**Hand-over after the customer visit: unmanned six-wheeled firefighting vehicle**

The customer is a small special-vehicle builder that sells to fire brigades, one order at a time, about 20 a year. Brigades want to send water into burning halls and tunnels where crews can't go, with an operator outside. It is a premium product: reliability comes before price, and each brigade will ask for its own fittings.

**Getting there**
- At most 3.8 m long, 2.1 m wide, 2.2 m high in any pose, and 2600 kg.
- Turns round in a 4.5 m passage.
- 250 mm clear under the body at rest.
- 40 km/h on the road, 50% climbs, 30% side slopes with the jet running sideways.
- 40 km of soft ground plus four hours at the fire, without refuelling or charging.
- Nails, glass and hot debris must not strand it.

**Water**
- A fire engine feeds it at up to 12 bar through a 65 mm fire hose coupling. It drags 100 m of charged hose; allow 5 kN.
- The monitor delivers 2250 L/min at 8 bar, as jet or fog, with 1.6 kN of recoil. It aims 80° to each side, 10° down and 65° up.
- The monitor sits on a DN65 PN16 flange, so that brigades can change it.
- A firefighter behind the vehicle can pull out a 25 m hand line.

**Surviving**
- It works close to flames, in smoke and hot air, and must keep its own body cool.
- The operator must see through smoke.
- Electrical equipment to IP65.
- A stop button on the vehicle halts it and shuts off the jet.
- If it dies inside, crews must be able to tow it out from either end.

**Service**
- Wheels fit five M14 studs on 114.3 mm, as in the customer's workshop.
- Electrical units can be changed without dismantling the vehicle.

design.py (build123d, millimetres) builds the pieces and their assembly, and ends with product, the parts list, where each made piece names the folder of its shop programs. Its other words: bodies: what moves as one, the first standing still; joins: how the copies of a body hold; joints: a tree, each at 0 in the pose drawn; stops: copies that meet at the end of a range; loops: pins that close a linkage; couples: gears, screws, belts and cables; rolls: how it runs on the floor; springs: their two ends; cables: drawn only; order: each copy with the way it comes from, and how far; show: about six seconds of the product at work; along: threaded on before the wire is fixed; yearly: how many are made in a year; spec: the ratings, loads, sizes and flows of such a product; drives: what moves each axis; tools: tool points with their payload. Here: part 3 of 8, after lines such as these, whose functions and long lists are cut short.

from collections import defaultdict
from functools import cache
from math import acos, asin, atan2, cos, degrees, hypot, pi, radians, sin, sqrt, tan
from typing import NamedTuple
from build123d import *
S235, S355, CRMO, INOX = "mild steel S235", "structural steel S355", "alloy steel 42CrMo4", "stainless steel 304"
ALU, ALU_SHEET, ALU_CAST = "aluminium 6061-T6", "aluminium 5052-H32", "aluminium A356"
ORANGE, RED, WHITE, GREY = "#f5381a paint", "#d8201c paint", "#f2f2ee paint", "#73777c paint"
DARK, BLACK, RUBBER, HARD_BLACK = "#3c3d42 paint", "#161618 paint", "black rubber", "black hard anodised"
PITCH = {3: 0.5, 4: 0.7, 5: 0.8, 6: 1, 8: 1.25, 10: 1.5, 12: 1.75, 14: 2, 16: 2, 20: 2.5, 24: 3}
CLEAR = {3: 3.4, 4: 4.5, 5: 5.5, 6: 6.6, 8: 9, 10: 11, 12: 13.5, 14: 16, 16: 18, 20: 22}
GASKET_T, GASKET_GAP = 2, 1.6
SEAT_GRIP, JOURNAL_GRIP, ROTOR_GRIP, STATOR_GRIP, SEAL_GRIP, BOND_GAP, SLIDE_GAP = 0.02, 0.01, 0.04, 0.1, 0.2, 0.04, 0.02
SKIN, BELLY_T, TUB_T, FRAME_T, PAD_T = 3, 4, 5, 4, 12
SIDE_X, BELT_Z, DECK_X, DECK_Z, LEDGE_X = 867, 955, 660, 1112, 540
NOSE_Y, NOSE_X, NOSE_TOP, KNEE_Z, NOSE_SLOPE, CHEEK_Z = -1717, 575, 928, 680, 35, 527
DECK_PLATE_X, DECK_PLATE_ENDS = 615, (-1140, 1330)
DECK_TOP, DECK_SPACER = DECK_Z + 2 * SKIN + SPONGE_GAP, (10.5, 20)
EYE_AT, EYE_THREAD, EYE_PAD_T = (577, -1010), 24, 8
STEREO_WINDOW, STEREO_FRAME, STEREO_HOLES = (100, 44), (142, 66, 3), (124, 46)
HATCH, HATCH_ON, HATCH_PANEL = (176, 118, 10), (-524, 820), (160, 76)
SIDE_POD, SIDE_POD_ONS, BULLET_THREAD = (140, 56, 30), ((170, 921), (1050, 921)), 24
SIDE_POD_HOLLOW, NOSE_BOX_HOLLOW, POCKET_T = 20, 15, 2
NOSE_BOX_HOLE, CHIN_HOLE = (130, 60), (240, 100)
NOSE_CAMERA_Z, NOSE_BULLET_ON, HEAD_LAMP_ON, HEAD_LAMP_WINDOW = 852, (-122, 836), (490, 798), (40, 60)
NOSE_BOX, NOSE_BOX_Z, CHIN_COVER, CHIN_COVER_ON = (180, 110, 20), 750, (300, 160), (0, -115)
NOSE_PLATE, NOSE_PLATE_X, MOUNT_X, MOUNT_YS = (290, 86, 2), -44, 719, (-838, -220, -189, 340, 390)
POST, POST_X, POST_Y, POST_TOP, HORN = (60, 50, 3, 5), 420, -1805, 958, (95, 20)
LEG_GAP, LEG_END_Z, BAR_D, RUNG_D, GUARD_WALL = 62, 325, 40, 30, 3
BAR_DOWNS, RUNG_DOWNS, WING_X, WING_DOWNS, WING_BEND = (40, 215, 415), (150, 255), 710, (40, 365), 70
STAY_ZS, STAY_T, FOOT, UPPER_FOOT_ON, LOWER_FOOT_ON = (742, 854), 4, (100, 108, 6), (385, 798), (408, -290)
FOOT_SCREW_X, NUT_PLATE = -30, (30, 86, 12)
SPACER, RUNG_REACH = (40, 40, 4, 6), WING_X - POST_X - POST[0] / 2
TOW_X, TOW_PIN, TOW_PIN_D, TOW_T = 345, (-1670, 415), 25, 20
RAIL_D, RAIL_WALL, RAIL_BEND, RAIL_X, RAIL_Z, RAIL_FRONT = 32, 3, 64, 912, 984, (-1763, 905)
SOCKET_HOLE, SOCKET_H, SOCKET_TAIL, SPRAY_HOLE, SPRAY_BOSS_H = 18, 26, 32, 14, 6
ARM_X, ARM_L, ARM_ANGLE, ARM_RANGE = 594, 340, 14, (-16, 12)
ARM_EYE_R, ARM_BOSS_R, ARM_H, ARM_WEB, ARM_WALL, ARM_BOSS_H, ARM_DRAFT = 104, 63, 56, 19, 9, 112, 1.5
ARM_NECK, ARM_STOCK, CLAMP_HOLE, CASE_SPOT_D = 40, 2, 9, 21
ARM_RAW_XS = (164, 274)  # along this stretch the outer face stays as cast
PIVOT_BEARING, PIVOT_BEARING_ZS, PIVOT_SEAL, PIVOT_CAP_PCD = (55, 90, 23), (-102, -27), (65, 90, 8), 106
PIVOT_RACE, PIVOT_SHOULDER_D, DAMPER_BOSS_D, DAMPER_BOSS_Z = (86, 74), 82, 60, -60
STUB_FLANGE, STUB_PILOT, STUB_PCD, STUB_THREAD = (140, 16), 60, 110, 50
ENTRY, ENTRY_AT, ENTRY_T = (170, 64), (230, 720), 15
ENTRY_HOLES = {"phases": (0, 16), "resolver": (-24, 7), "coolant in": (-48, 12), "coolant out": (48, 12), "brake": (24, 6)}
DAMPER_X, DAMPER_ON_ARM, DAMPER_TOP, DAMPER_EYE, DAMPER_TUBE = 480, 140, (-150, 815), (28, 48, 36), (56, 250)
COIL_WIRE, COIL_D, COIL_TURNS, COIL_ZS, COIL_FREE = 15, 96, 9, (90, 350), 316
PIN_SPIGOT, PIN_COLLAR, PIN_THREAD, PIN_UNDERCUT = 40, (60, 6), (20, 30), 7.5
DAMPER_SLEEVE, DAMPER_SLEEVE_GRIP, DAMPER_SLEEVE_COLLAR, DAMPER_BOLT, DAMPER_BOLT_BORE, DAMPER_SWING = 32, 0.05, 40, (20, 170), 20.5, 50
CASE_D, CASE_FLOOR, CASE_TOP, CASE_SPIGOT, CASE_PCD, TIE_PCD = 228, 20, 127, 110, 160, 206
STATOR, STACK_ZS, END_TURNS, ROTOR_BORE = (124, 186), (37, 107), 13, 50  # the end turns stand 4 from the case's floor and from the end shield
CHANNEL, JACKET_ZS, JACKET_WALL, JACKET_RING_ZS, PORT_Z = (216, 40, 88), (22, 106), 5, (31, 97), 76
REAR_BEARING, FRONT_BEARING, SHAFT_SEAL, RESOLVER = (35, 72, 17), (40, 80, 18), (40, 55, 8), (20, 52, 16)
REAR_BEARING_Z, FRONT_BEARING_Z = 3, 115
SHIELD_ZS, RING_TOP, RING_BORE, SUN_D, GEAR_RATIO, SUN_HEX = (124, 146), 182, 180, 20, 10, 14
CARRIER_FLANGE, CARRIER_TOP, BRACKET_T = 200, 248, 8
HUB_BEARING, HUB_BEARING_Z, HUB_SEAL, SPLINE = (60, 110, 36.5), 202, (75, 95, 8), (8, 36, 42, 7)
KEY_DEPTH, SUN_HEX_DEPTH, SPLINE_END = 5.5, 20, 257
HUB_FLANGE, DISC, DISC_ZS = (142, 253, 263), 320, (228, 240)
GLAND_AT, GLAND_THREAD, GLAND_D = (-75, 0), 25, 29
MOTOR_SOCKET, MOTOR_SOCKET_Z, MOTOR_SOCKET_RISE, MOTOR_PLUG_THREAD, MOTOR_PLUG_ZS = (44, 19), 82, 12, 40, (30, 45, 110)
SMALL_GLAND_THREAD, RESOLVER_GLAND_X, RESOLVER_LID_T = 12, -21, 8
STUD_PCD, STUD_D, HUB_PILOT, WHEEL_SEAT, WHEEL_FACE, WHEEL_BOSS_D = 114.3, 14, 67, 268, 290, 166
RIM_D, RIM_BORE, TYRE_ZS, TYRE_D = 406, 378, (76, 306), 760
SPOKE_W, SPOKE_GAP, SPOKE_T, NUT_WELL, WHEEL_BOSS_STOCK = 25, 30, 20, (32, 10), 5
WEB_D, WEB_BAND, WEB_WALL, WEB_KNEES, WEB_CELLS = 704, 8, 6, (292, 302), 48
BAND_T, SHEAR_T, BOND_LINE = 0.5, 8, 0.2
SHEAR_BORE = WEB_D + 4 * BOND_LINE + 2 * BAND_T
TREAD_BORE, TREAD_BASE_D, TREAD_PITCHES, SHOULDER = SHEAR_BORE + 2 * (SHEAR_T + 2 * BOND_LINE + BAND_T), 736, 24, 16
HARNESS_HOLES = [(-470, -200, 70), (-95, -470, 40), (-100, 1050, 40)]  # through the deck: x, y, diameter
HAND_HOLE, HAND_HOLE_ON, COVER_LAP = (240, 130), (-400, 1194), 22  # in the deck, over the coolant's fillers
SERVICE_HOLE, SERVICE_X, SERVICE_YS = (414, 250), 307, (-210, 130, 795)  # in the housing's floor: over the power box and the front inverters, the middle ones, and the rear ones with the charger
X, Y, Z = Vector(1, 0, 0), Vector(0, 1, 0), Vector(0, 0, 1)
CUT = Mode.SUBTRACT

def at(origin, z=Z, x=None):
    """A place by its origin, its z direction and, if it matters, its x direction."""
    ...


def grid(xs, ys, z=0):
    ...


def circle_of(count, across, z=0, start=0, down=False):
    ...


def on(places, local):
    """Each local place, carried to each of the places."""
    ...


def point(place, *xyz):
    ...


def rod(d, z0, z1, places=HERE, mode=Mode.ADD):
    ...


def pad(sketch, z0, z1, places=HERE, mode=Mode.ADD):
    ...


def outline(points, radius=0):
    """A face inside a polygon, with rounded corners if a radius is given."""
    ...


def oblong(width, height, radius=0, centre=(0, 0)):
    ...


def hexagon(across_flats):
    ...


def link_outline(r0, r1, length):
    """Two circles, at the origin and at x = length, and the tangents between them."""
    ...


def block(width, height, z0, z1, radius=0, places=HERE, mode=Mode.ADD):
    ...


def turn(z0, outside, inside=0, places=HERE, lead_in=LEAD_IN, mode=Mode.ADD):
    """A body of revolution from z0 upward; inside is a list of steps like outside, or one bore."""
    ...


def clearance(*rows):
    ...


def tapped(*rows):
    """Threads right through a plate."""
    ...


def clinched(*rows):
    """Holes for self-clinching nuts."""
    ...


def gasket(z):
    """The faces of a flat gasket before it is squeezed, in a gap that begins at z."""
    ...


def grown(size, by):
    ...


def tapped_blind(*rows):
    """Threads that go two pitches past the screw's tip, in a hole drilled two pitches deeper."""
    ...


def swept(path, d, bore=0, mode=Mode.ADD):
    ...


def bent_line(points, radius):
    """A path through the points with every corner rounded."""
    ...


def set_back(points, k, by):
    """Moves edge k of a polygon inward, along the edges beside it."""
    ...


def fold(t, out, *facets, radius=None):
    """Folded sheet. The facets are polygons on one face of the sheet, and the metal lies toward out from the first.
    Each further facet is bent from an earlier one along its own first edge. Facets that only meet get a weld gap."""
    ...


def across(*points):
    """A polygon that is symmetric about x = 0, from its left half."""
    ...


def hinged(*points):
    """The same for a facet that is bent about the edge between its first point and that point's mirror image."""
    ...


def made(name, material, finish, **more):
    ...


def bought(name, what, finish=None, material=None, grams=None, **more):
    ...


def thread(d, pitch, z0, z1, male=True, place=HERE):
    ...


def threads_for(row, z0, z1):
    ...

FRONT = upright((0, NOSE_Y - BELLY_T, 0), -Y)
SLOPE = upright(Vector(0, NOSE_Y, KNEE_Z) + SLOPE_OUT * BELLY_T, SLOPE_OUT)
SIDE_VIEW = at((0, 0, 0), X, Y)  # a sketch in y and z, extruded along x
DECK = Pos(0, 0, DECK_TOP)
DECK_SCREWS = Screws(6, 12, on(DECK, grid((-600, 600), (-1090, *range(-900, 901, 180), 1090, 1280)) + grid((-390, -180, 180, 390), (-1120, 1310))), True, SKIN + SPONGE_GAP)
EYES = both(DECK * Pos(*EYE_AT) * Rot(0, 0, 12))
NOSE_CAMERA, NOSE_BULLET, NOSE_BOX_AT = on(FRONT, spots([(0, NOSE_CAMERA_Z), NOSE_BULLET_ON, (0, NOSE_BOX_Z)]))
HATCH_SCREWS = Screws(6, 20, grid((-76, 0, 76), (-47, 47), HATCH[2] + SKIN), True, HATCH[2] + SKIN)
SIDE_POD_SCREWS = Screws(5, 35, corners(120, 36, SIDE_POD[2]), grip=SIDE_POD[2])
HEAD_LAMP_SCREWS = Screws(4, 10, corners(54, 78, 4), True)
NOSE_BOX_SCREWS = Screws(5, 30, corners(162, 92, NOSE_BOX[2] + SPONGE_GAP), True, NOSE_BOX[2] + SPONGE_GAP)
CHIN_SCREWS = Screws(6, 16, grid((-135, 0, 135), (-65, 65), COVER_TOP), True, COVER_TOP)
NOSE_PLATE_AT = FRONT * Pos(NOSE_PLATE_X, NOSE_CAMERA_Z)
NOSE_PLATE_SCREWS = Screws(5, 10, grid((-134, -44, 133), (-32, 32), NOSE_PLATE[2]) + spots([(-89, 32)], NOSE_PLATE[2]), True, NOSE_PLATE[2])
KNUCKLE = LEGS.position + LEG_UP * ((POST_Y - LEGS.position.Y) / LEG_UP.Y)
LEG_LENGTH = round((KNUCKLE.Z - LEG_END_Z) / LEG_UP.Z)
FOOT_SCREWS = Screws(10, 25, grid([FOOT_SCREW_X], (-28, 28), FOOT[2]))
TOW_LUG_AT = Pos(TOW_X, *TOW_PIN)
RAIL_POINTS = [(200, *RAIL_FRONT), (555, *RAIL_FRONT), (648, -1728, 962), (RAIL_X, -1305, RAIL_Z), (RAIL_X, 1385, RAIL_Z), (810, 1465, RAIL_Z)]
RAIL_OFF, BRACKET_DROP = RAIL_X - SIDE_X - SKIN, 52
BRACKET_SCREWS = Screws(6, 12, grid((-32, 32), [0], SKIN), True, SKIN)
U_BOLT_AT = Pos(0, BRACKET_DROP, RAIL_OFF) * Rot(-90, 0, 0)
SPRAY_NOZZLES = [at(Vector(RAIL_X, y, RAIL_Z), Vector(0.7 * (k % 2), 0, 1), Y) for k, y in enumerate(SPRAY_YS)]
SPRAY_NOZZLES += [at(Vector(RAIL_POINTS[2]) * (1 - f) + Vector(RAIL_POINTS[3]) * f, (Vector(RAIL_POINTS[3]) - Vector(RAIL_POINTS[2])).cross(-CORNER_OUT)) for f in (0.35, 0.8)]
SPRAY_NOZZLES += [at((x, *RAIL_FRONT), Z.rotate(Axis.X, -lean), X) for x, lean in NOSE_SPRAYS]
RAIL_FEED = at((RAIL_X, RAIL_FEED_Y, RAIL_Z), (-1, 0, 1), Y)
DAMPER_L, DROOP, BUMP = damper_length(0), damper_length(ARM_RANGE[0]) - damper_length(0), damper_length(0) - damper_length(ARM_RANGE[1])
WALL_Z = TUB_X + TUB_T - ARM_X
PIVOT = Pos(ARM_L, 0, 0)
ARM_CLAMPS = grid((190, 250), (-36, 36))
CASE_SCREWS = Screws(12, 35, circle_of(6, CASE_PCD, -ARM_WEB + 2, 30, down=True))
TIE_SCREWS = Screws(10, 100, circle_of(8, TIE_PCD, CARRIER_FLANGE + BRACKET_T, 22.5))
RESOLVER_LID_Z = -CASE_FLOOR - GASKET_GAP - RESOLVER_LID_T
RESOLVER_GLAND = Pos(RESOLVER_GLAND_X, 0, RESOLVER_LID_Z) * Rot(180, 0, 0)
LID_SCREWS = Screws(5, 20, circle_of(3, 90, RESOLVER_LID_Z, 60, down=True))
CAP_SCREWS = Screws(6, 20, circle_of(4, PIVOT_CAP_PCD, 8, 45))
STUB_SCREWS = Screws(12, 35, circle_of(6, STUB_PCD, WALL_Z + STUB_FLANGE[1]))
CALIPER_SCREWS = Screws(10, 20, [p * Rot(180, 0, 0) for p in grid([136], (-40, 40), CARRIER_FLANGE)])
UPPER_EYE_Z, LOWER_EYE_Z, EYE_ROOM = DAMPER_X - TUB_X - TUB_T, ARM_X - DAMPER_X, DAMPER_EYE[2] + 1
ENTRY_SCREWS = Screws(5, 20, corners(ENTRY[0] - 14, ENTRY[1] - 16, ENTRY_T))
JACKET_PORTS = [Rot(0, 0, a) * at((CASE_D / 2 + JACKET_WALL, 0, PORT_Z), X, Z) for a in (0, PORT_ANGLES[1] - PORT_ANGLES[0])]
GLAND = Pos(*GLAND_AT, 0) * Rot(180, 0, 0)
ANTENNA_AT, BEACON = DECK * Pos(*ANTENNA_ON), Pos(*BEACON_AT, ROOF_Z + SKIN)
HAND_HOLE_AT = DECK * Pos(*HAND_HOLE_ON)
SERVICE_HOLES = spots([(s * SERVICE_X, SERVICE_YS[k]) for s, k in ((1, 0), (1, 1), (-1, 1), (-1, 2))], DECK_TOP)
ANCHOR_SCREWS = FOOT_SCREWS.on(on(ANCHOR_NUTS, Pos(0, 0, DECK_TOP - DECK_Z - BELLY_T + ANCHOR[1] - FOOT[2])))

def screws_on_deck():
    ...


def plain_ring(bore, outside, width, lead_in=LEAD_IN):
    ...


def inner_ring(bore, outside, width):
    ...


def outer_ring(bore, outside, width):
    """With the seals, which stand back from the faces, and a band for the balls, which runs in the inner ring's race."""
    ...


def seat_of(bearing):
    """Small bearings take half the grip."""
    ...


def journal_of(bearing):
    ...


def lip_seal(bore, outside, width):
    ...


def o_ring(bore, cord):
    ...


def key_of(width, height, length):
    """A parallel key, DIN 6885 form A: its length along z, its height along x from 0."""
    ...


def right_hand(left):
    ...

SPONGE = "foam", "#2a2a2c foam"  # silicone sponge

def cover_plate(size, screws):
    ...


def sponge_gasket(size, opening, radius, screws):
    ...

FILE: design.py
@made("Hatch frame", ALU_SHEET, WHITE)
def make_hatch_frame():
    with BuildPart() as part:
        block(*HATCH[:2], 0, HATCH[2], 5)
        block(HATCH[0] - 56, HATCH[1] - 56, 0, HATCH[2], 10, mode=CUT)
        clearance(HATCH_SCREWS)
    return part.part


@made("Hatch cover", S235, WHITE)
def make_hatch_cover():
    with BuildPart() as part:
        block(HATCH[0] - 4, HATCH[1] - 4, HATCH[2], HATCH[2] + SKIN, 5)
        clearance(HATCH_SCREWS)
    return part.part


@made("Hatch panel", S235, WHITE)
def make_hatch_panel():
    """The raised field between the cover's two rows of screws."""
    with BuildPart() as part:
        block(*HATCH_PANEL, HATCH[2] + SKIN, HATCH[2] + 2 * SKIN, 4)
    return part.part


@made("Side pod", ALU, ORANGE)
def make_side_pod():
    with BuildPart() as part:
        block(*SIDE_POD[:2], 0, SIDE_POD[2], 8)
        block(96, 40, 0, SIDE_POD_HOLLOW, 8, mode=CUT)
        rod(BULLET_THREAD, 0, SIDE_POD[2], mode=CUT)
        clearance(SIDE_POD_SCREWS)
    return part.part


@bought("Bullet camera", "flush-mount camera M24x1.5, 24 V 2 W, IP69K", "#0c0c0e plastic", ALU, 90, threads=[thread(BULLET_THREAD, 1.5, 0, -14)])
def make_bullet_camera():
    with BuildPart() as part:
        turn(-40, [(18, -14), (BULLET_THREAD, 0), (40, 3), (40, 32, 6)], [(0, 4), (16, 26, 6)])
    return part.part


@bought("Head lamp", "twin LED head lamp 24 V 20 W, IP67", "#1c1c20 plastic", ALU, 450)
def make_head_lamp():
    with BuildPart() as part:
        block(HEAD_LAMP_WINDOW[0] - 2, HEAD_LAMP_WINDOW[1] - 2, -45, 0, 5)
        block(66, 92, 0, 4, 5)
        turn(4, [(36, 12), (36, 22, 17)], 0, grid([0], (-20, 20)))
        clearance(HEAD_LAMP_SCREWS)
    return part.part


@made("Nose box", ALU, ORANGE)
def make_nose_box():
    """Covers a hand hole to the nose cameras' plugs."""
    with BuildPart() as part:
        block(*NOSE_BOX[:2], 0, NOSE_BOX[2], 8)
        block(NOSE_BOX[0] - 36, NOSE_BOX[1] - 36, 0, NOSE_BOX_HOLLOW, 12, mode=CUT)
        clearance(NOSE_BOX_SCREWS)
    return part.part

@made("Nose plate", S235, ORANGE)
def make_nose_plate():
    local = NOSE_PLATE_AT.inverse()
    with BuildPart() as part:
        block(*NOSE_PLATE[:2], 0, NOSE_PLATE[2], 5)
        block(STEREO_FRAME[0] + 2, STEREO_FRAME[1] + 2, 0, NOSE_PLATE[2], 5, local * NOSE_CAMERA, CUT)
        rod(42, 0, NOSE_PLATE[2], local * NOSE_BULLET, CUT)
        clearance(NOSE_PLATE_SCREWS)
    return part.part


@made("Nose box gasket", *SPONGE)
def make_nose_box_gasket():
    return sponge_gasket(NOSE_BOX[:2], grown(NOSE_BOX, -18), 12, NOSE_BOX_SCREWS)


@made("Chin cover", S235, ORANGE)
def make_chin_cover():
    return cover_plate(CHIN_COVER, CHIN_SCREWS)


@made("Chin gasket", *SPONGE)
def make_chin_gasket():
    return sponge_gasket(CHIN_COVER, CHIN_HOLE, 10, CHIN_SCREWS)


# ---------------------------------------------------------------- front guard


def box_tube(width, height, wall, radius, length, start=0, end=0):
    """A box section along z from 0; start and end are mitres that lean along y."""
    with BuildPart() as part:
        block(width, height, -height, length + height, radius)
        block(width - 2 * wall, height - 2 * wall, -height, length + height, max(radius - wall, 0), mode=CUT)
        split(bisect_by=Plane((0, 0, 0), z_dir=(0, -tan(radians(start)), 1)), keep=Keep.TOP)
        split(bisect_by=Plane((0, 0, length), z_dir=(0, -tan(radians(end)), 1)), keep=Keep.BOTTOM)
    return part.part


@made("Guard post", S355, GREY)
def make_guard_post():
    return box_tube(*POST, POST_TOP - KNUCKLE.Z, NOSE_SLOPE / 2, -(90 - HORN[1]) / 2)


@made("Guard horn", S355, GREY)
def make_guard_horn():
    return box_tube(*POST, HORN[0], (90 - HORN[1]) / 2)


@made("Guard leg", S355, GREY)
def make_guard_leg():
    return box_tube(*POST, LEG_LENGTH, 0, -NOSE_SLOPE / 2)


@made("Guard cap", S235, GREY)
def make_guard_cap():
    with BuildPart() as part:
        block(POST[0] - 2, POST[1] - 2, 0, SKIN, 4)
        rod(4, 0, SKIN, mode=CUT)  # vent
    return part.part


@made("Guard bar", S235, GREY)
def make_guard_bar():
    return plain_ring(BAR_D - 2 * GUARD_WALL, BAR_D, 2 * POST_X - POST[0], 0)


def wing_points():
    x = POST_X + POST[0] / 2
    return [(x, -WING_DOWNS[0], 0), (WING_X, -WING_DOWNS[0], 0), (WING_X, -WING_DOWNS[1], 0), (x, -WING_DOWNS[1], 0)]


@made("Guard wing", S235, GREY)
def make_guard_wing():
    with BuildPart() as part:
        swept(bent_line(wing_points(), WING_BEND), BAR_D, BAR_D - 2 * GUARD_WALL)
    return part.part


@made("Guard rung", S235, GREY)
def make_guard_rung():
    """Its outer end is coped to the wing."""
    with BuildPart() as part:
        turn(0, [(RUNG_D, RUNG_REACH - 15)], RUNG_D - 2 * GUARD_WALL, lead_in=0)
        rod(BAR_D + 0.4, -RUNG_D, RUNG_D, at((0, 0, RUNG_REACH), Y), CUT)
    return part.part


@made("Skid plate", S355, "#a2a5a6 paint")
def make_skid_plate():
    with BuildPart() as part:
        block(2 * TOW_X - 90, BAR_DOWNS[2] - BAR_DOWNS[1] + 10, 0, STAY_T, 10)
    return part.part


@made("Guard stay", S355, GREY)
def make_guard_stay():
    """Ties a post to its foot, and shields the head lamp."""
    face, back, outer = FRONT.position.Y, POST_Y + POST[1] / 2, POST_X + POST[0] / 2
    with BuildPart() as part:
        pad(outline([(outer - POST[0], back), (outer, back), (outer, back - 20), (outer + 10, back - 20), (545, face - 12), (545, face - 1), (outer - POST[0], face - 1)]), -STAY_T / 2, STAY_T / 2)
    return part.part


@made("Guard foot", S355, GREY)
def make_guard_foot():
    with BuildPart() as part:
        block(*FOOT[:2], 0, FOOT[2], 3)
        clearance(FOOT_SCREWS)
    return part.part


@made("Nut plate", S355, ORANGE)
def make_nut_plate():
    """Inside the hull, behind a foot of the guard or under the inlet's anchor"""
    with BuildPart() as part:
        block(*NUT_PLATE[:2], -BELLY_T - NUT_PLATE[2], -BELLY_T, 5, Pos(FOOT_SCREW_X, 0, 0))
        tapped(FOOT_SCREWS)
    return part.part


@made("Guard spacer", S355, GREY)
def make_guard_spacer():
    """Between a leg and its foot"""
    return box_tube(*SPACER, LEG_GAP - POST[1] / 2 - FOOT[2])


@made("Tow lug", S355, RED)
def make_tow_lug():
    root = [point(TOW_LUG_AT.inverse() * SLOPE, 0, -down, 0) for down in (330, 200)]
    with BuildPart() as part:
        pad(outline([(root[0].Y, root[0].Z), (root[1].Y, root[1].Z), (30, 58), (-18, 40), (-42, 12), (-36, -24), (-8, -38), (60, -30)][::-1]), -TOW_T / 2, TOW_T / 2, SIDE_VIEW)
        rod(TOW_PIN_D + 1, -TOW_T, TOW_T, SIDE_VIEW, CUT)
    return part.part


@bought("Shackle", "bow shackle 6.5 t: bow", RED, "steel C45", 1100, threads=[thread(TOW_PIN_D, 3, -36, -16, False, SIDE_VIEW)])
def make_shackle():
    with BuildPart() as part:
        add(Solid.make_torus(32, 10, Plane((0, 0, -68), z_dir=Y)))
        block(34, 40, -52, 0, mode=CUT)
        for side in (-1, 1):
            turn(-10, [(50, 10)], 0, SIDE_VIEW * Pos(0, 0, 26 * side), 3)
            rod(19, -56, -10, Pos(26 * side, 0, 0))
        rod(TOW_PIN_D, -36, 0, SIDE_VIEW, CUT)
        rod(TOW_PIN_D + 0.6, 0, 36, SIDE_VIEW, CUT)
    return part.part


@bought("Shackle pin", "screw pin of a 6.5 t shackle", RED, "steel C45", 330, threads=[thread(TOW_PIN_D, 3, -36, -16, True, SIDE_VIEW)])
def make_shackle_pin():
    with BuildPart() as part:
        turn(-37, [(TOW_PIN_D, 36), (36, 41), (22, 50)], 0, SIDE_VIEW, 1)
    return part.part


# ---------------------------------------------------------------- spray rails


@made("Left spray rail", INOX, WHITE)
def make_left_spray_rail():
    with BuildPart() as part:
        swept(bent_line(RAIL_POINTS, RAIL_BEND), RAIL_D, RAIL_D - 2 * RAIL_WALL)
        rod(SPRAY_HOLE, 0, RAIL_D, SPRAY_NOZZLES, CUT)
        rod(SOCKET_HOLE, 0, RAIL_D, RAIL_FEED, CUT)
    return part.part


@made("Right spray rail", INOX, WHITE)
def make_right_spray_rail():
    return right_hand(make_left_spray_rail())


@made("Rail plug", INOX, WHITE)
def make_rail_plug():
    with BuildPart() as part:
        turn(-4, [(RAIL_D - 2 * RAIL_WALL - 0.4, 0), (RAIL_D + 4, 8)], lead_in=1)
    return part.part


@made("Pipe socket", INOX, WHITE)
def make_pipe_socket():
    """Welded into a drilled pipe; z = 0 touches the pipe."""
    with BuildPart() as part:
        turn(-4, [(SOCKET_HOLE - 0.2, 0), (28, SOCKET_H)], [(13, 4), (18.5, 8), (20, SOCKET_H)])
    return part.part


@made("Wall socket", INOX, WHITE)
def make_wall_socket():
    """Welded into a wall, with a beaded tail for a 13 hose behind it"""
    with BuildPart() as part:
        turn(-SOCKET_TAIL, [(13, 15, 4 - SOCKET_TAIL), (15, 6 - SOCKET_TAIL), (13.5, -4), (SOCKET_HOLE - 0.2, 0), (28, SOCKET_H)], [(10, 4), (18.5, 8), (20, SOCKET_H)])
    return part.part


@made("Spray boss", INOX, WHITE)
def make_spray_boss():
    with BuildPart() as part:
        turn(-4, [(SPRAY_HOLE - 0.2, 0), (17, SPRAY_BOSS_H)], 10)
    return part.part


@bought("Spray nozzle", "full-cone spray nozzle M10x1, 120 deg, 4.5 L/min", "stainless steel", INOX, 20, threads=[thread(10, 1, 0, -10)])
def make_spray_nozzle():
    with BuildPart() as part:
        pad(hexagon(14), 0, 5)
        turn(-10, [(10, 5), (11, 10), (13, 14)])
        rod(2, -10, 14, mode=CUT)
    return part.part


@made("Rail bracket", INOX, WHITE)
def make_rail_bracket():
    shelf = BRACKET_DROP - RAIL_D / 2
    with BuildPart() as part:
        fold(SKIN, Z, across((46, -14, 0), (46, 14, 0), (22, 20, 0), (22, shelf, 0)), hinged((22, shelf, 0), (22, shelf, RAIL_OFF + 30)), radius=4)
        clearance(BRACKET_SCREWS)
        rod(CLEAR[6], -RAIL_D, 0, on(U_BOLT_AT, grid([0], (-19, 19))), CUT)
    return part.part


def u_bolt(pipe, d, legs):
    r = (pipe + d) / 2
    with BuildPart() as part:
        swept(Wire([Edge.make_line((0, -r, -legs), (0, -r, 0)), Edge.make_three_point_arc((0, -r, 0), (0, 0, r), (0, r, 0)), Edge.make_line((0, r, 0), (0, r, -legs))]), d)
    return part.part


@bought("Rail U-bolt", "U-bolt M6 for 32 tube", "stainless steel", INOX, 25, threads=[thread(6, 1, -10, -28, True, p) for p in grid([0], (-19, 19))])
def make_rail_u_bolt():
    return u_bolt(RAIL_D, 6, 28)


# ---------------------------------------------------------------- suspension


def arm_casting():
    """Walled arm, thick in the neck, which the wheel twists. Its outer face lies on the parting; stock is left on the faces that are milled."""
    with BuildSketch(Plane.XY.offset(-ARM_H)) as opening:
        add(link_outline(ARM_EYE_R - ARM_WALL - 1, ARM_BOSS_R - ARM_WALL - 1, ARM_L))
        with Locations(PIVOT):
            Circle(ARM_BOSS_R - 3, mode=CUT)
        fillet(opening.vertices().group_by(Axis.X)[-1], 10)
        with Locations((DAMPER_ON_ARM, 0)):
            Circle(DAMPER_BOSS_D / 2 + 1, mode=CUT)
    with BuildSketch(Plane.XY.offset(-ARM_H)) as eye:
        Circle(ARM_EYE_R - ARM_WALL - 1)
    pockets = []
    for sketch, floor in ((opening.sketch, ARM_NECK), (eye.sketch, ARM_WEB)):
        with BuildPart() as pocket:
            extrude(sketch, ARM_H - floor, dir=Z, taper=2)
            fillet(pocket.edges().group_by(Axis.Z)[-1], 3)
        pockets.append(pocket.part)
    with BuildPart() as part:
        extrude(Pos(0, 0, ARM_STOCK) * link_outline(ARM_EYE_R, ARM_BOSS_R, ARM_L), ARM_H + ARM_STOCK, dir=-Z, taper=ARM_DRAFT)
        add(pockets, mode=CUT)
        turn(-ARM_BOSS_H, [(2 * ARM_BOSS_R - 14, 2 * ARM_BOSS_R - 10, -ARM_H)], 0, PIVOT, 0)
        turn(DAMPER_BOSS_Z - ARM_STOCK, [(DAMPER_BOSS_D - 2, DAMPER_BOSS_D, -ARM_H)], 0, Pos(DAMPER_ON_ARM, 0, 0), 0)
    return part.part


@made("Trailing arm", ALU_CAST, RED)
def make_trailing_arm():
    with BuildPart() as part:
        add(arm_casting())
        block(ARM_L, ARM_L, 0, ARM_STOCK, places=grid((ARM_RAW_XS[0] - ARM_L / 2, ARM_RAW_XS[1] + ARM_L / 2), [0]), mode=CUT)
        rod(CLAMP_HOLE, -ARM_NECK, ARM_STOCK, ARM_CLAMPS, CUT)
        block(70, 70, -70, DAMPER_BOSS_Z, places=Pos(DAMPER_ON_ARM, 0, 0), mode=CUT)
        rod(DAMPER_SLEEVE, DAMPER_BOSS_Z, 0, Pos(DAMPER_ON_ARM, 0, 0), CUT)
        rod(CASE_SPIGOT, -ARM_H, 0, mode=CUT)
        turn(-ARM_BOSS_H, [(seat_of(PIVOT_BEARING), PIVOT_BEARING_ZS[0] + PIVOT_BEARING[2]), (PIVOT_SHOULDER_D, PIVOT_BEARING_ZS[1]), (seat_of(PIVOT_BEARING), 0)], 0, PIVOT, 0, CUT)
        rod(GLAND_D + 1, -ARM_WEB - 5, 0, Pos(*GLAND_AT), CUT)
        rod(CASE_SPOT_D, 0, 5, CASE_SCREWS.places, CUT)
        clearance(CASE_SCREWS)
        tapped_blind(CAP_SCREWS.on(PIVOT))
    return part.part


@made("Pivot stub", CRMO, "blackened steel", threads=[thread(STUB_THREAD, 1.5, -2, 10)])
def make_pivot_stub():
    """The bearings stand back to back against the arm's shoulder. Their cones slide, and the nut sets their preload."""
    with BuildPart() as part:
        turn(WALL_Z - 16, [(STUB_PILOT - 0.2, WALL_Z), (STUB_FLANGE[0], WALL_Z + STUB_FLANGE[1]), (PIVOT_SEAL[0], PIVOT_BEARING_ZS[0]),
                           (PIVOT_BEARING[0] - SLIDE_GAP, -6), (STUB_THREAD - 2.4, -2), (STUB_THREAD, 10)])
        clearance(STUB_SCREWS)
    return part.part


@bought("Pivot bearing cone", "tapered roller bearing 32011", "steel", "bearing steel 100Cr6", 370)
def make_pivot_bearing_cone():
    """With its rollers; its wide end lies at z = 0."""
    with BuildPart() as part:
        turn(0, [(*PIVOT_RACE, PIVOT_BEARING[2])], PIVOT_BEARING[0])
    return part.part


@bought("Pivot bearing cup", "tapered roller bearing 32011", "steel", "bearing steel 100Cr6", 190)
def make_pivot_bearing_cup():
    with BuildPart() as part:
        turn(0, [PIVOT_BEARING[1:]], [(PIVOT_RACE[0] + 0.05, PIVOT_RACE[1] + 0.05, PIVOT_BEARING[2])])
    return part.part


@bought("Pivot seal", "shaft seal 65x90x8", RUBBER, "rubber NBR", 25)
def make_pivot_seal():
    return lip_seal(*PIVOT_SEAL)


@bought("Pivot nut", "self-locking bearing nut M50x1.5", "steel", "steel C45", 150, threads=[thread(STUB_THREAD, 1.5, 0, 11, False)])
def make_pivot_nut():
    with BuildPart() as part:
        turn(0, [(62, 70, 3), (70, 11)], STUB_THREAD)
        block(5, 6, 0, 11, places=circle_of(4, 70), mode=CUT)
    return part.part


@made("Pivot cap", ALU, RED)
def make_pivot_cap():
    with BuildPart() as part:
        turn(-3, [(PIVOT_BEARING[1] - 0.1, 0), (2 * ARM_BOSS_R - 4, 8), (90, 84, 18)], [(80, 13), (0, 18)])
        clearance(CAP_SCREWS)
    return part.part


# The coil (105 N/mm) presses with 5.9 kN at ride height, and the rebound spring takes 1.3 kN of it. A wheel's torque brings its arm to a stop only beyond 1050 N m
DAMPER = "coil-over damper, 93 stroke, with bump rubber, and a rebound spring of 90 N/mm over the last 65 of its extension"


@bought("Damper body", DAMPER, "#2a2a2e paint", S355, 2300, threads=[thread(DAMPER_TUBE[0], 2, 40, 110)])
def make_damper_body():
    with BuildPart() as part:
        turn(18, [(30, 44, 30), (44, 40), (DAMPER_TUBE[0], 110), (DAMPER_TUBE[0] - 3, DAMPER_TUBE[1])], [(0, 110), (46, 240), (18.2, DAMPER_TUBE[1])])
        turn(-DAMPER_EYE[2] / 2, [(DAMPER_EYE[1] - 8, DAMPER_EYE[2] / 2)], 0, SIDE_VIEW)
        rod(DAMPER_EYE[0], -30, 30, SIDE_VIEW, CUT)
    return part.part


@bought("Damper rod", DAMPER, "chrome", "steel C45", 1400)
def make_damper_rod():
    eye = Pos(0, 0, DAMPER_L) * SIDE_VIEW
    with BuildPart() as part:
        turn(220 - DROOP, [(45.8, 240 - DROOP), (18, DAMPER_TUBE[1] + BUMP), (44, COIL_ZS[1] - 8), (COIL_D - 2 * COIL_WIRE - 2, COIL_ZS[1]), (COIL_D + 2, COIL_ZS[1] + 8), (30, DAMPER_L - 16)])
        turn(-DAMPER_EYE[2] / 2, [(DAMPER_EYE[1], DAMPER_EYE[2] / 2)], 0, eye)
        rod(DAMPER_EYE[0], -30, 30, eye, CUT)
    return part.part


@made("Coil spring", "spring steel", BLACK)
def make_coil_spring():
    return plain_ring(COIL_D - 2 * COIL_WIRE, COIL_D, COIL_ZS[1] - COIL_ZS[0], 0)


@made("Spring seat", ALU, "#2a2a2e paint", threads=[thread(DAMPER_TUBE[0], 2, -14, 2, False)])
def make_spring_seat():
    with BuildPart() as part:
        turn(-14, [(COIL_D + 2, 0), (COIL_D - 2 * COIL_WIRE - 2, 8)], [(DAMPER_TUBE[0], 2), (DAMPER_TUBE[0] + 1, 8)])
        turn(COIL_D / 2 - 7, [(0, 6, COIL_D / 2 - 5.2), (6, COIL_D)], 0, on(circle_of(4, 0, -7), SIDE_VIEW), 0, CUT)  # for a pin spanner
    return part.part


@bought("Seat lock ring", "slotted lock ring M56x2", "zinc steel", "steel C45", 110, threads=[thread(DAMPER_TUBE[0], 2, 0, 8, False)])
def make_seat_lock_ring():
    with BuildPart() as part:
        turn(0, [(75, 8)], DAMPER_TUBE[0])
        block(6, 7, 0, 8, places=circle_of(4, 75), mode=CUT)
    return part.part


def eye_journal(middle):
    """Steps from a pin's shoulder: the journal in the damper's eye, a land for the washer, an undercut and the thread."""
    d, length = PIN_THREAD
    end = middle + EYE_ROOM / 2
    return [(DAMPER_EYE[0] - 0.1, end), (d + 0.8, end + 2.5), (d - 3.6, end + PIN_UNDERCUT), (d, end + length)]


def eye_thread(middle):
    end = middle + EYE_ROOM / 2
    return [thread(PIN_THREAD[0], PITCH[PIN_THREAD[0]], end + PIN_UNDERCUT, end + PIN_THREAD[1])]


@made("Damper pin", S355, BLACK, threads=eye_thread(UPPER_EYE_Z))
def make_damper_pin():
    """Goes through the tub's wall and its pad, and is welded on both sides."""
    with BuildPart() as part:
        turn(-TUB_T - PAD_T - 6, [(PIN_SPIGOT, 0), PIN_COLLAR, (PIN_COLLAR[0] - 8, PIN_SPIGOT - 2, UPPER_EYE_Z - EYE_ROOM / 2), *eye_journal(UPPER_EYE_Z)])
    return part.part


@made("Damper sleeve", CRMO, "blackened steel")
def make_damper_sleeve():
    """Pressed into the arm from inside. It ends flush with the arm's face, so one through-bolt, tightened to 350 N m, clamps sleeve and bush steel on steel.
    The bolt draws outward; without it the damper swings clear and slides off its pin."""
    tight = DAMPER_SLEEVE + DAMPER_SLEEVE_GRIP
    with BuildPart() as part:
        turn(0, [(DAMPER_SLEEVE - 0.5, tight, 5), (tight, -DAMPER_BOSS_Z), (DAMPER_SLEEVE_COLLAR, LOWER_EYE_Z - EYE_ROOM / 2)], DAMPER_BOLT_BORE)
    return part.part


@made("Damper bush", CRMO, "blackened steel")
def make_damper_bush():
    """The journal of the damper's lower eye."""
    return plain_ring(DAMPER_BOLT_BORE, DAMPER_EYE[0] - 0.1, EYE_ROOM)


@bought("Washer M20", "ISO7089 M20", "zinc steel")
def make_washer_m20():
    return plain_ring(21, 37, 3, 0)


@bought("Cable entry", "split cable entry frame, with inserts that seal and clamp five lines", "black plastic", "PA6-GF30", 190)
def make_cable_entry():
    with BuildPart() as part:
        block(*ENTRY, 0, ENTRY_T, 6)
        clearance(ENTRY_SCREWS)
        for x, d in ENTRY_HOLES.values():
            rod(d, 0, ENTRY_T, Pos(x, 0, 0), CUT)
    return part.part


# ---------------------------------------------------------------- hub drive


@made("Motor case", ALU, "black anodised")
def make_motor_case():
    grooves = [[(CASE_D - 0.1, z - 2), (CASE_D - 4.8, z + 2)] for z in JACKET_RING_ZS]
    with BuildPart() as part:
        turn(-CASE_FLOOR, [(CASE_SPIGOT - 0.1, 0), (CASE_D + 2 * JACKET_WALL, JACKET_ZS[0]), *grooves[0], (CASE_D - 0.1, CHANNEL[1]), (CHANNEL[0], CHANNEL[2]), *grooves[1], (CASE_D - 0.1, CASE_TOP)],
             [(RESOLVER[1] + BOND_GAP, RESOLVER[2] - CASE_FLOOR), (46, 0), (REAR_BEARING[1] + SLIDE_GAP, CASE_FLOOR), (STATOR[1] - 6, STACK_ZS[0]), (STATOR[1] - STATOR_GRIP, CASE_TOP)])
        tapped(CASE_SCREWS)
        tapped_blind(TIE_SCREWS, LID_SCREWS)
        rod(GLAND_THREAD, -CASE_FLOOR, 0, GLAND, CUT)
    return part.part


@made("Water jacket", ALU, "black anodised")
def make_water_jacket():
    with BuildPart() as part:
        turn(JACKET_ZS[0], [(CASE_D + 2 * JACKET_WALL, CASE_TOP)], CASE_D + 0.1, lead_in=1)
        rod(10, -JACKET_WALL - 2, 0, JACKET_PORTS, CUT)
    return part.part


@bought("Jacket O-ring", "O-ring 223x3, FKM", RUBBER, "rubber FKM")
def make_jacket_o_ring():
    return o_ring(CASE_D - 4.8, 3)


@bought("Coolant elbow", "hose elbow M10x1 to 8 mm barb", "brass", "brass CW617N", 30, threads=[thread(10, 1, 0, -5)])
def make_coolant_elbow():
    barb = at((0, 0, 13), -X)
    with BuildPart() as part:
        turn(-5, [(10, 0), (16, 21)])
        turn(0, [(9, 22)], 0, barb)
        rod(6, -5, 16, mode=CUT)
        rod(6, 0, 22, barb, CUT)
    return part.part


@bought("Cable gland", "EMC cable gland M25x1.5", "nickel", "brass C360", 70, threads=[thread(GLAND_THREAD, 1.5, 0, -9)])
def make_cable_gland():
    with BuildPart() as part:
        turn(-9, [(GLAND_THREAD, 0), (GLAND_D, 20), (GLAND_D, 22, 26)], 16.4)
    return part.part


MOTOR_CONNECTOR = "screened motor connector M40, three poles and earth, 630 V 75 A (150 A peak), IP67; angled socket on a neck M25x1.5"
MOTOR_PLUG_AT = at((0, 0, MOTOR_SOCKET_Z), X, Y)


@bought("Motor socket", MOTOR_CONNECTOR, "nickel", "brass C360", 330, threads=[thread(GLAND_THREAD, 1.5, 0, -9), thread(MOTOR_PLUG_THREAD, 1.5, *MOTOR_PLUG_ZS[:2], True, MOTOR_PLUG_AT)])
def make_motor_socket():
    """The stator's three leads run straight down its neck and are crimped to its contacts; its shell joins the cable's screen to the case."""
    head, bore = MOTOR_SOCKET
    with BuildPart() as part:
        turn(-9, [(GLAND_THREAD, 0), (GLAND_D, MOTOR_SOCKET_Z - head / 2 - 1), (head, MOTOR_SOCKET_Z + head / 2 + 1)], [(bore, MOTOR_SOCKET_Z), (0, MOTOR_SOCKET_Z + head / 2 + 1)])
        rod(MOTOR_PLUG_THREAD, bore / 2 + 1, MOTOR_PLUG_ZS[1], MOTOR_PLUG_AT)
    return part.part


@bought("Motor plug", MOTOR_CONNECTOR, "nickel", "brass C360", 290, threads=[thread(MOTOR_PLUG_THREAD, 1.5, *MOTOR_PLUG_ZS[:2], False)])
def make_motor_plug():
    mouth, seat, end = MOTOR_PLUG_ZS
    with BuildPart() as part:
        turn(mouth, [(MOTOR_PLUG_THREAD + 6, seat + 12), (36, end - 16), (28, end)], [(MOTOR_PLUG_THREAD, seat), (0, end)])
    return part.part


@bought("Small gland", "cable gland M12x1.5, for cables of 3.5 to 7", "nickel", "brass C360", 15, threads=[thread(SMALL_GLAND_THREAD, 1.5, 0, -8)])
def make_small_gland():
    with BuildPart() as part:
        pad(hexagon(15), 0, 4)
        turn(-8, [(SMALL_GLAND_THREAD, 6), (15, 15), (15, 11, 19)])
        rod(7.2, -8, 19, mode=CUT)
    return part.part


MOTOR = "frameless permanent-magnet motor 186 x 70, 350 V, 76 N m rated, 130 N m peak, 3500 rpm"


@bought("Stator", MOTOR, "copper", "electrical steel M270-35A", 9200)
def make_stator():
    with BuildPart() as part:
        turn(STACK_ZS[0] - END_TURNS, [(172, STACK_ZS[0]), (STATOR[1], STACK_ZS[1]), (172, STACK_ZS[1] + END_TURNS)], [(130, STACK_ZS[0]), (STATOR[0], STACK_ZS[1]), (130, STACK_ZS[1] + END_TURNS)])
    return part.part


@bought("Rotor", MOTOR, "steel", "electrical steel M270-35A", 4900)
def make_rotor():
    with BuildPart() as part:
        turn(STACK_ZS[0], [(STATOR[0] - 1.6, STACK_ZS[1])], ROTOR_BORE)
        block(8, 14, *STACK_ZS, places=Pos(ROTOR_BORE / 2 - 0.2, 0, 0), mode=CUT)
    return part.part


def rotor_shaft_blank(stock=0):
    """stock is left on the two journals for grinding."""
    with BuildPart() as part:
        turn(-18, [(RESOLVER[0] - BOND_GAP, -4), (26, REAR_BEARING_Z), (journal_of(REAR_BEARING) + stock, REAR_BEARING_Z + REAR_BEARING[2]), (44, 30), (58, STACK_ZS[0]), (ROTOR_BORE + ROTOR_GRIP, FRONT_BEARING_Z),
                   (journal_of(FRONT_BEARING) + stock, SHIELD_ZS[1])], [(0, 118), (SUN_HEX, SHIELD_ZS[1])])
    return part.part


@made("Rotor shaft", CRMO, "steel")
def make_rotor_shaft():
    """The end under the lip seal is hardened."""
    with BuildPart() as part:
        add(rotor_shaft_blank())
        pad(hexagon(SUN_HEX), SHIELD_ZS[1] - SUN_HEX_DEPTH, SHIELD_ZS[1], mode=CUT)
        pad(oblong(14, 50, 6.99), ROTOR_BORE / 2 - KEY_DEPTH, ROTOR_BORE, at((0, 0, sum(STACK_ZS) / 2), X, Y), CUT)
    return part.part


@bought("Rotor key", "DIN 6885 key A 14x9x50", "steel", "steel C45")
def make_rotor_key():
    return key_of(14, 9, 50)


@bought("Rear bearing inner", "ball bearing 6207-2RS", "steel", "bearing steel 100Cr6", 100)
def make_rear_bearing_inner():
    return inner_ring(*REAR_BEARING)


@bought("Rear bearing outer", "ball bearing 6207-2RS", "steel", "bearing steel 100Cr6", 190)
def make_rear_bearing_outer():
    return outer_ring(*REAR_BEARING)


@bought("Wave spring", "wave washer for a 72 bearing seat: 5 free, 3 fitted, 300 N", "blackened steel", "spring steel", 6, flexible=True)
def make_wave_spring():
    """Pushes the sliding rear bearing, and so the rotor, against the end shield."""
    t, waves = 0.7, 4
    rise = (REAR_BEARING_Z - t) / 2
    edge = lambda r: Edge.make_spline([Vector(r, 0, rise + (rise + 0.15) * cos(radians(waves * a))).rotate(Axis.Z, a) for a in range(0, 360, 15)], periodic=True)
    with BuildPart() as part:
        add(Solid.extrude(Face.make_surface_from_curves(edge(REAR_BEARING[1] / 2 - 5), edge(REAR_BEARING[1] / 2 - 0.2)), (0, 0, t)))
    return part.part


@bought("Front bearing inner", "ball bearing 6208-2RS", "steel", "bearing steel 100Cr6", 130)
def make_front_bearing_inner():
    return inner_ring(*FRONT_BEARING)


@bought("Front bearing outer", "ball bearing 6208-2RS", "steel", "bearing steel 100Cr6", 240)
def make_front_bearing_outer():
    return outer_ring(*FRONT_BEARING)


@bought("Resolver stator", "frameless resolver, size 21", "copper", "electrical steel M270-35A", 130)
def make_resolver_stator():
    return plain_ring(33, *RESOLVER[1:])


@bought("Resolver rotor", "frameless resolver, size 21", "steel", "electrical steel M270-35A", 55)
def make_resolver_rotor():
    return plain_ring(RESOLVER[0], 32, 14)


@made("Resolver lid", ALU_SHEET, "black anodised")
def make_resolver_lid():
    with BuildPart() as part:
        rod(CASE_SPIGOT - 4, RESOLVER_LID_Z, RESOLVER_LID_Z + RESOLVER_LID_T)
        rod(SMALL_GLAND_THREAD, -RESOLVER_LID_T, 0, RESOLVER_GLAND, CUT)
        clearance(LID_SCREWS)
    return part.part


@made("Resolver gasket", "rubber FKM", RUBBER)
def make_resolver_gasket():
    low, high = gasket(-CASE_FLOOR - GASKET_GAP)
    with BuildPart() as part:
        turn(low, [(CASE_SPIGOT - 6, high)], 72, lead_in=0)
        clearance(LID_SCREWS)
    return part.part


@made("End shield", ALU, "black anodised")
def make_end_shield():
    """A relief clears the bearing's inner ring, and a shoulder stops the seal."""
    bearing_top = FRONT_BEARING_Z + FRONT_BEARING[2]
    with BuildPart() as part:
        turn(FRONT_BEARING_Z - 1, [(FRONT_BEARING[1] + 18, SHIELD_ZS[0]), (STATOR[1] - 0.2, CASE_TOP), (CASE_D + 2 * JACKET_WALL, SHIELD_ZS[1] - 2), (RING_BORE - 0.1, SHIELD_ZS[1])],
             [(FRONT_BEARING[1] + SLIDE_GAP, bearing_top), (FRONT_BEARING[1] - 10, bearing_top + 2), (SHAFT_SEAL[1] - 6, SHIELD_ZS[1] - SHAFT_SEAL[2]), (SHAFT_SEAL[1], SHIELD_ZS[1])])
        clearance(TIE_SCREWS)
    return part.part


@bought("Shaft seal", "shaft seal 40x55x8, FKM", RUBBER, "rubber FKM", 15)
def make_shaft_seal():
    return lip_seal(*SHAFT_SEAL)


GEARS = "planetary gearbox kit 10:1, 1500 N m: ring, carrier with three planets, sun"


@bought("Ring gear", GEARS, "blackened steel", CRMO, 4300)
def make_ring_gear():
    with BuildPart() as part:
        turn(SHIELD_ZS[1] - 2, [(CASE_D, RING_TOP)], RING_BORE)
        clearance(TIE_SCREWS)
    return part.part


def spline_outline(play=0):
    """ISO 14, 8 x 36 x 42"""
    count, minor, major, width = SPLINE
    half = width / 2 - play
    flank = [(sqrt((d / 2 - play) ** 2 - half ** 2), half) for d in (minor, major)]
    tooth = [(flank[0][0], -half), (flank[1][0], -half), flank[1], flank[0]]
    return outline([Vector(p).rotate(Axis.Z, 360 * k / count) for k in range(count) for p in tooth])


@bought("Planet carrier", GEARS, "steel", CRMO, 4600, threads=[thread(27, 1.5, SPLINE_END - 1, SPLINE_END + 19)])
def make_planet_carrier():
    planet = (RING_BORE - SUN_D) / 2
    with BuildPart() as part:
        turn(176, [(150, 188), (72, HUB_BEARING_Z), (27, SPLINE_END + 19)])
        pad(spline_outline(0.05), HUB_BEARING_Z, SPLINE_END - 3)
        turn(149, [(planet - 0.6, 175), (30, 176)], 0, circle_of(3, SUN_D + planet))
    return part.part

@bought("Sun gear", GEARS, "steel", "case-hardening steel 16MnCr5", 95)
def make_sun_gear():
    with BuildPart() as part:
        turn(SHIELD_ZS[1], [(SUN_D - 0.4, 175.5)])
        pad(hexagon(SUN_HEX - 0.1), 127, SHIELD_ZS[1])
    return part.part


@made("Hub carrier", ALU, "black anodised")
def make_hub_carrier():
    with BuildPart() as part:
        turn(RING_TOP - 3, [(RING_BORE - 0.1, RING_TOP), (CASE_D, CARRIER_FLANGE), (134, CARRIER_TOP)],
             [(160, 190), (seat_of(HUB_BEARING), HUB_BEARING_Z - 4.15), (114, HUB_BEARING_Z), (seat_of(HUB_BEARING), HUB_BEARING_Z + HUB_BEARING[2]), (HUB_SEAL[1], CARRIER_TOP)])
        clearance(TIE_SCREWS)
    return part.part


@bought("Hub bearing inner", "double-row angular contact bearing 3212-2RS", "steel", "bearing steel 100Cr6", 500)
def make_hub_bearing_inner():
    return inner_ring(*HUB_BEARING)


@bought("Hub bearing outer", "double-row angular contact bearing 3212-2RS", "steel", "bearing steel 100Cr6", 850)
def make_hub_bearing_outer():
    return outer_ring(*HUB_BEARING)


@bought("Hub circlip", "DIN 472 circlip 110x4", "blackened steel", "spring steel", 55, flexible=True)
def make_hub_circlip():
    with BuildPart() as part:
        turn(0, [(114, 4)], 106, lead_in=0)
        block(20, 22, 0, 4, places=Pos(52, 0, 0), mode=CUT)
    return part.part


@bought("Hub seal", "cassette seal 75x95x8, FKM", RUBBER, "rubber FKM", 45)
def make_hub_seal():
    return lip_seal(*HUB_SEAL)


@made("Hub", CRMO, "zinc steel")
def make_hub():
    with BuildPart() as part:
        turn(HUB_BEARING_Z + 0.5, [(journal_of(HUB_BEARING), HUB_BEARING_Z + HUB_BEARING[2]), (HUB_SEAL[0], HUB_FLANGE[1]), (HUB_FLANGE[0], HUB_FLANGE[2]), (HUB_PILOT - 0.1, WHEEL_FACE - 8)],
             [(SPLINE[1] - 1, SPLINE_END), (56, WHEEL_FACE - 8)])
        pad(spline_outline(), HUB_BEARING_Z, SPLINE_END, mode=CUT)
        rod(STUD_D, *HUB_FLANGE[1:], circle_of(5, STUD_PCD), CUT)
    return part.part


@bought("Hub nut", "flanged axle nut M27x1.5, self-locking", "zinc steel", "steel C45", 110, threads=[thread(27, 1.5, SPLINE_END, SPLINE_END + 17, False)])
def make_hub_nut():
    with BuildPart() as part:
        turn(SPLINE_END, [(52, SPLINE_END + 4)])
        pad(hexagon(36), SPLINE_END + 4, SPLINE_END + 17)
        rod(27, SPLINE_END, SPLINE_END + 17, mode=CUT)
    return part.part


@bought("Wheel stud", "knurled wheel stud M14x1.5", "zinc steel", "bolt steel 23MnB4", 60, threads=[thread(STUD_D, 1.5, 14, 41)])
def make_wheel_stud():
    with BuildPart() as part:
        turn(-4, [(20, 0), (STUD_D, 41)], lead_in=0)
    return part.part


@made("Caliper bracket", S355, BLACK)
def make_caliper_bracket():
    with BuildPart() as part:
        pad(link_outline(CASE_D / 2 + 4, 72, 92), CARRIER_FLANGE, CARRIER_FLANGE + BRACKET_T)
        rod(135, CARRIER_FLANGE, CARRIER_TOP, mode=CUT)
        clearance(TIE_SCREWS, CALIPER_SCREWS)
    return part.part


@bought("Brake disc", "brake disc 320 x 12, 5 x 114.3", "#55565a paint", "cast iron")
def make_brake_disc():
    with BuildPart() as part:
        turn(DISC_ZS[0], [(DISC, DISC_ZS[1]), (158, WHEEL_SEAT)], [(HUB_FLANGE[0] + 4, HUB_FLANGE[2]), (HUB_PILOT + 0.2, WHEEL_SEAT)])
        rod(STUD_D + 1, HUB_FLANGE[2], WHEEL_SEAT, circle_of(5, STUD_PCD), CUT)
    return part.part


@bought("Brake caliper", "hydraulic brake caliper, four pistons of 32: 1300 N m at 75 bar", "aluminium", ALU_CAST, 2200, threads=threads_for(CALIPER_SCREWS, -BRACKET_T, -BRACKET_T - 13))
def make_brake_caliper():
    with BuildPart() as part:
        pad(outline([(120, -58), (166, -62), (180, -24), (180, 24), (166, 62), (120, 58)], 8), CARRIER_FLANGE + BRACKET_T, DISC_ZS[1] + 14)
        rod(DISC + 4, DISC_ZS[0] - 0.3, DISC_ZS[1] + 0.3, mode=CUT)
        turn(DISC_ZS[1] + 14, [(44, DISC_ZS[1] + 20)], 0, grid([150], (-26, 26)), 2)
        rod(12, 196, CARRIER_FLANGE + BRACKET_T, Pos(172, 0, 0))
        rod(10, -BRACKET_T - 13, 0, CALIPER_SCREWS.places, CUT)
    return part.part


# ---------------------------------------------------------------- wheel and airless tyre


def wheel_windows():
    """The openings in the wheel's face: a slot in each pair of spokes, and a wedge between the pairs."""
    rim, half = RIM_BORE / 2, SPOKE_GAP / 2 + SPOKE_W
    with BuildSketch() as sketch:
        Circle(rim)
        Circle(WHEEL_BOSS_D / 2 + 6, mode=CUT)
        with PolarLocations(rim / 2, 5, 36):
            Rectangle(rim + 10, 2 * half, mode=CUT)
        with PolarLocations(rim / 2 + 60, 5, 36):
            Rectangle(rim - 66, SPOKE_GAP)
        Circle(rim, mode=Mode.INTERSECT)
        fillet(sketch.vertices(), 6)
    return sketch.faces()


def wheel_casting(stock=0):
    """Barrel and spokes, parted at the spokes' face; stock is left on the faces that are machined."""
    back, front, inside = TYRE_ZS[0] + 2 - stock, TYRE_ZS[1] - 4 + stock, WHEEL_FACE - SPOKE_T
    rough, lean, boss = RIM_D + 2 * stock, 2 * tan(radians(1)) * bool(stock), WHEEL_BOSS_STOCK * bool(stock)
    widest = rough + lean * (WHEEL_FACE - back)
    with BuildPart() as part:
        turn(back, [(rough, widest, WHEEL_FACE), (widest, widest - lean * (front - WHEEL_FACE), front)],
             [(RIM_BORE + 15, RIM_BORE + 4, inside), (0, WHEEL_FACE), (RIM_BORE + 4, RIM_BORE + 4 + (front - WHEEL_FACE), front)], lead_in=0)
        turn(WHEEL_SEAT - boss, [(WHEEL_BOSS_D - 2 * boss, WHEEL_BOSS_D + 2 * (inside - WHEEL_SEAT), inside)], lead_in=0)
        for window in wheel_windows():
            extrude(Pos(0, 0, WHEEL_FACE) * window, SPOKE_T, dir=-Z, taper=-2, mode=CUT)
    return part.part


@made("Wheel", ALU_CAST, BLACK)
def make_wheel():
    with BuildPart() as part:
        add(wheel_casting())
        rod(HUB_PILOT, WHEEL_SEAT, WHEEL_FACE, mode=CUT)
        turn(WHEEL_SEAT, [(STUD_D + 1, WHEEL_SEAT + NUT_WELL[1]), (NUT_WELL[0], WHEEL_FACE)], 0, circle_of(5, STUD_PCD), 0, CUT)
    return part.part


@bought("Wheel nut", "flat-seat wheel nut M14x1.5", "chrome", "bolt steel 23MnB4", 25, threads=[thread(STUD_D, 1.5, 0, 16, False)])
def make_wheel_nut():
    with BuildPart() as part:
        turn(0, [(25, 3)])
        pad(hexagon(19), 3, 16)
        rod(STUD_D, 0, 16, mode=CUT)
    return part.part


def web_cells():
    """Two staggered rows of cells, between swept spokes and a zigzag ring."""
    pitch, inner, outer = 2 * pi / WEB_CELLS, RIM_D / 2 + WEB_BAND - WEB_WALL / 2, WEB_D / 2 - WEB_BAND + WEB_WALL / 2
    low, high = WEB_KNEES
    rows = ([(inner, -0.15), (low - 28, 0.12), (low, 0), (high, 0.5), (low, 1), (low - 28, 1.12), (inner, 0.85)], [(high, 0.5), (outer, 0.65), (outer, 1.65), (high, 1.5), (low, 1)])
    cells = [[Vector(r * cos(a * pitch), r * sin(a * pitch)) for r, a in row] for row in rows]
    for cell in cells:
        for k in range(len(cell)):
            set_back(cell, k, WEB_WALL / 2)
    return Compound([outline(cell) for cell in cells])


@made("Tyre web", "TPU", "#1e1e20 rubber")  # polyurethane of 55 Shore D
def make_tyre_web():
    with BuildPart() as part:
        turn(TYRE_ZS[0] + 2, [(WEB_D, TYRE_ZS[1] - 2)], RIM_D + 0.4, lead_in=0)
        pad(web_cells(), *TYRE_ZS, circle_of(WEB_CELLS, 0), CUT)
    return part.part


def band_ring(bore, t):
    with BuildPart() as part:
        turn(TYRE_ZS[0] + 4, [(bore + 2 * t, TYRE_ZS[1] - 4)], bore, lead_in=0)
    return part.part


@made("Shear band", "spring steel", "blackened steel")
def make_shear_band():
    """Two hoops that don't stretch, with a layer of rubber that shears between them, hang the load on the upper spokes."""
    return band_ring(WEB_D + 2 * BOND_LINE, BAND_T)


@made("Shear layer", "rubber NR", "#1e1e20 rubber")
def make_shear_layer():
    return band_ring(SHEAR_BORE, SHEAR_T)


@made("Outer band", "spring steel", "blackened steel")
def make_outer_band():
    return band_ring(SHEAR_BORE + 2 * (SHEAR_T + BOND_LINE), BAND_T)


TREAD_BLOCKS = ([(-36, 48), (8, 42), (38, 58), (34, 125), (-34, 125), (-28, 84)], [(-24, -2), (10, -8), (48, 6), (54, 38), (16, 28), (-16, 34)])


@made("Tread", "rubber NR", "#1e1e20 rubber")
def make_tread():
    """Shoulder and centre blocks; the second half of the width is the first turned about, half a pitch on."""
    middle, half, bore = sum(TYRE_ZS) / 2, (TYRE_ZS[1] - TYRE_ZS[0]) / 2, TREAD_BORE
    root = TREAD_BASE_D / 2 - 8
    with BuildPart() as crown:
        turn(TYRE_ZS[0], [(TYRE_D - 2 * SHOULDER + 12, TYRE_D, TYRE_ZS[0] + SHOULDER), (TYRE_D, TYRE_ZS[1] - SHOULDER), (TYRE_D, TYRE_D - 2 * SHOULDER + 12, TYRE_ZS[1])], bore + 4, lead_in=0)
    blocks = []
    for place in (at((root, 0, middle), X, Y), Rot(0, 0, 180 / TREAD_PITCHES) * at((root, 0, middle), X, -Y)):
        for shape in TREAD_BLOCKS:
            foot, top = [Vector(p) for p in shape], [Vector(*p, 24) for p in shape]
            for k in range(len(shape)):
                set_back(foot, k, -5)
                set_back(top, k, 6)  # the flanks lean so far that four mould segments draw
            blocks += (Solid.make_loft([Wire.make_polygon(foot), Wire.make_polygon(top)], True).moved(place) & crown.part).solids()
    with BuildPart() as part:
        turn(middle - half, [(TREAD_BASE_D, middle + half)], bore, lead_in=0)
        add([b.moved(p) for p in circle_of(TREAD_PITCHES, 0) for b in blocks])
    return part.part


# ---------------------------------------------------------------- deck and housing


def deck_outline():
    return oblong(2 * DECK_PLATE_X, DECK_PLATE_ENDS[1] - DECK_PLATE_ENDS[0], 12, (0, sum(DECK_PLATE_ENDS) / 2))


@made("Deck", S235, ORANGE)
def make_deck():
    with BuildPart() as part:
        pad(deck_outline(), DECK_TOP - SKIN, DECK_TOP)
        clearance(DECK_SCREWS, ANCHOR_SCREWS)
        clinched(*screws_on_deck())
        block(*HAND_HOLE, -SKIN, 0, 25, HAND_HOLE_AT, CUT)
        block(*SERVICE_HOLE, -SKIN, 0, 12, SERVICE_HOLES, CUT)
        rod(EYE_THREAD + 2, -SKIN, 0, EYES, CUT)
        rod(16.5, -SKIN, 0, ANTENNA_AT, CUT)
        for x, y, d in HARNESS_HOLES:
            rod(d, -SKIN, 0, DECK * Pos(x, y, 0), CUT)
    return part.part


DECK_SPACERS = [Pos(p.position.X, p.position.Y, DECK_Z + SKIN) for p in DECK_SCREWS.places + ANCHOR_SCREWS.places]
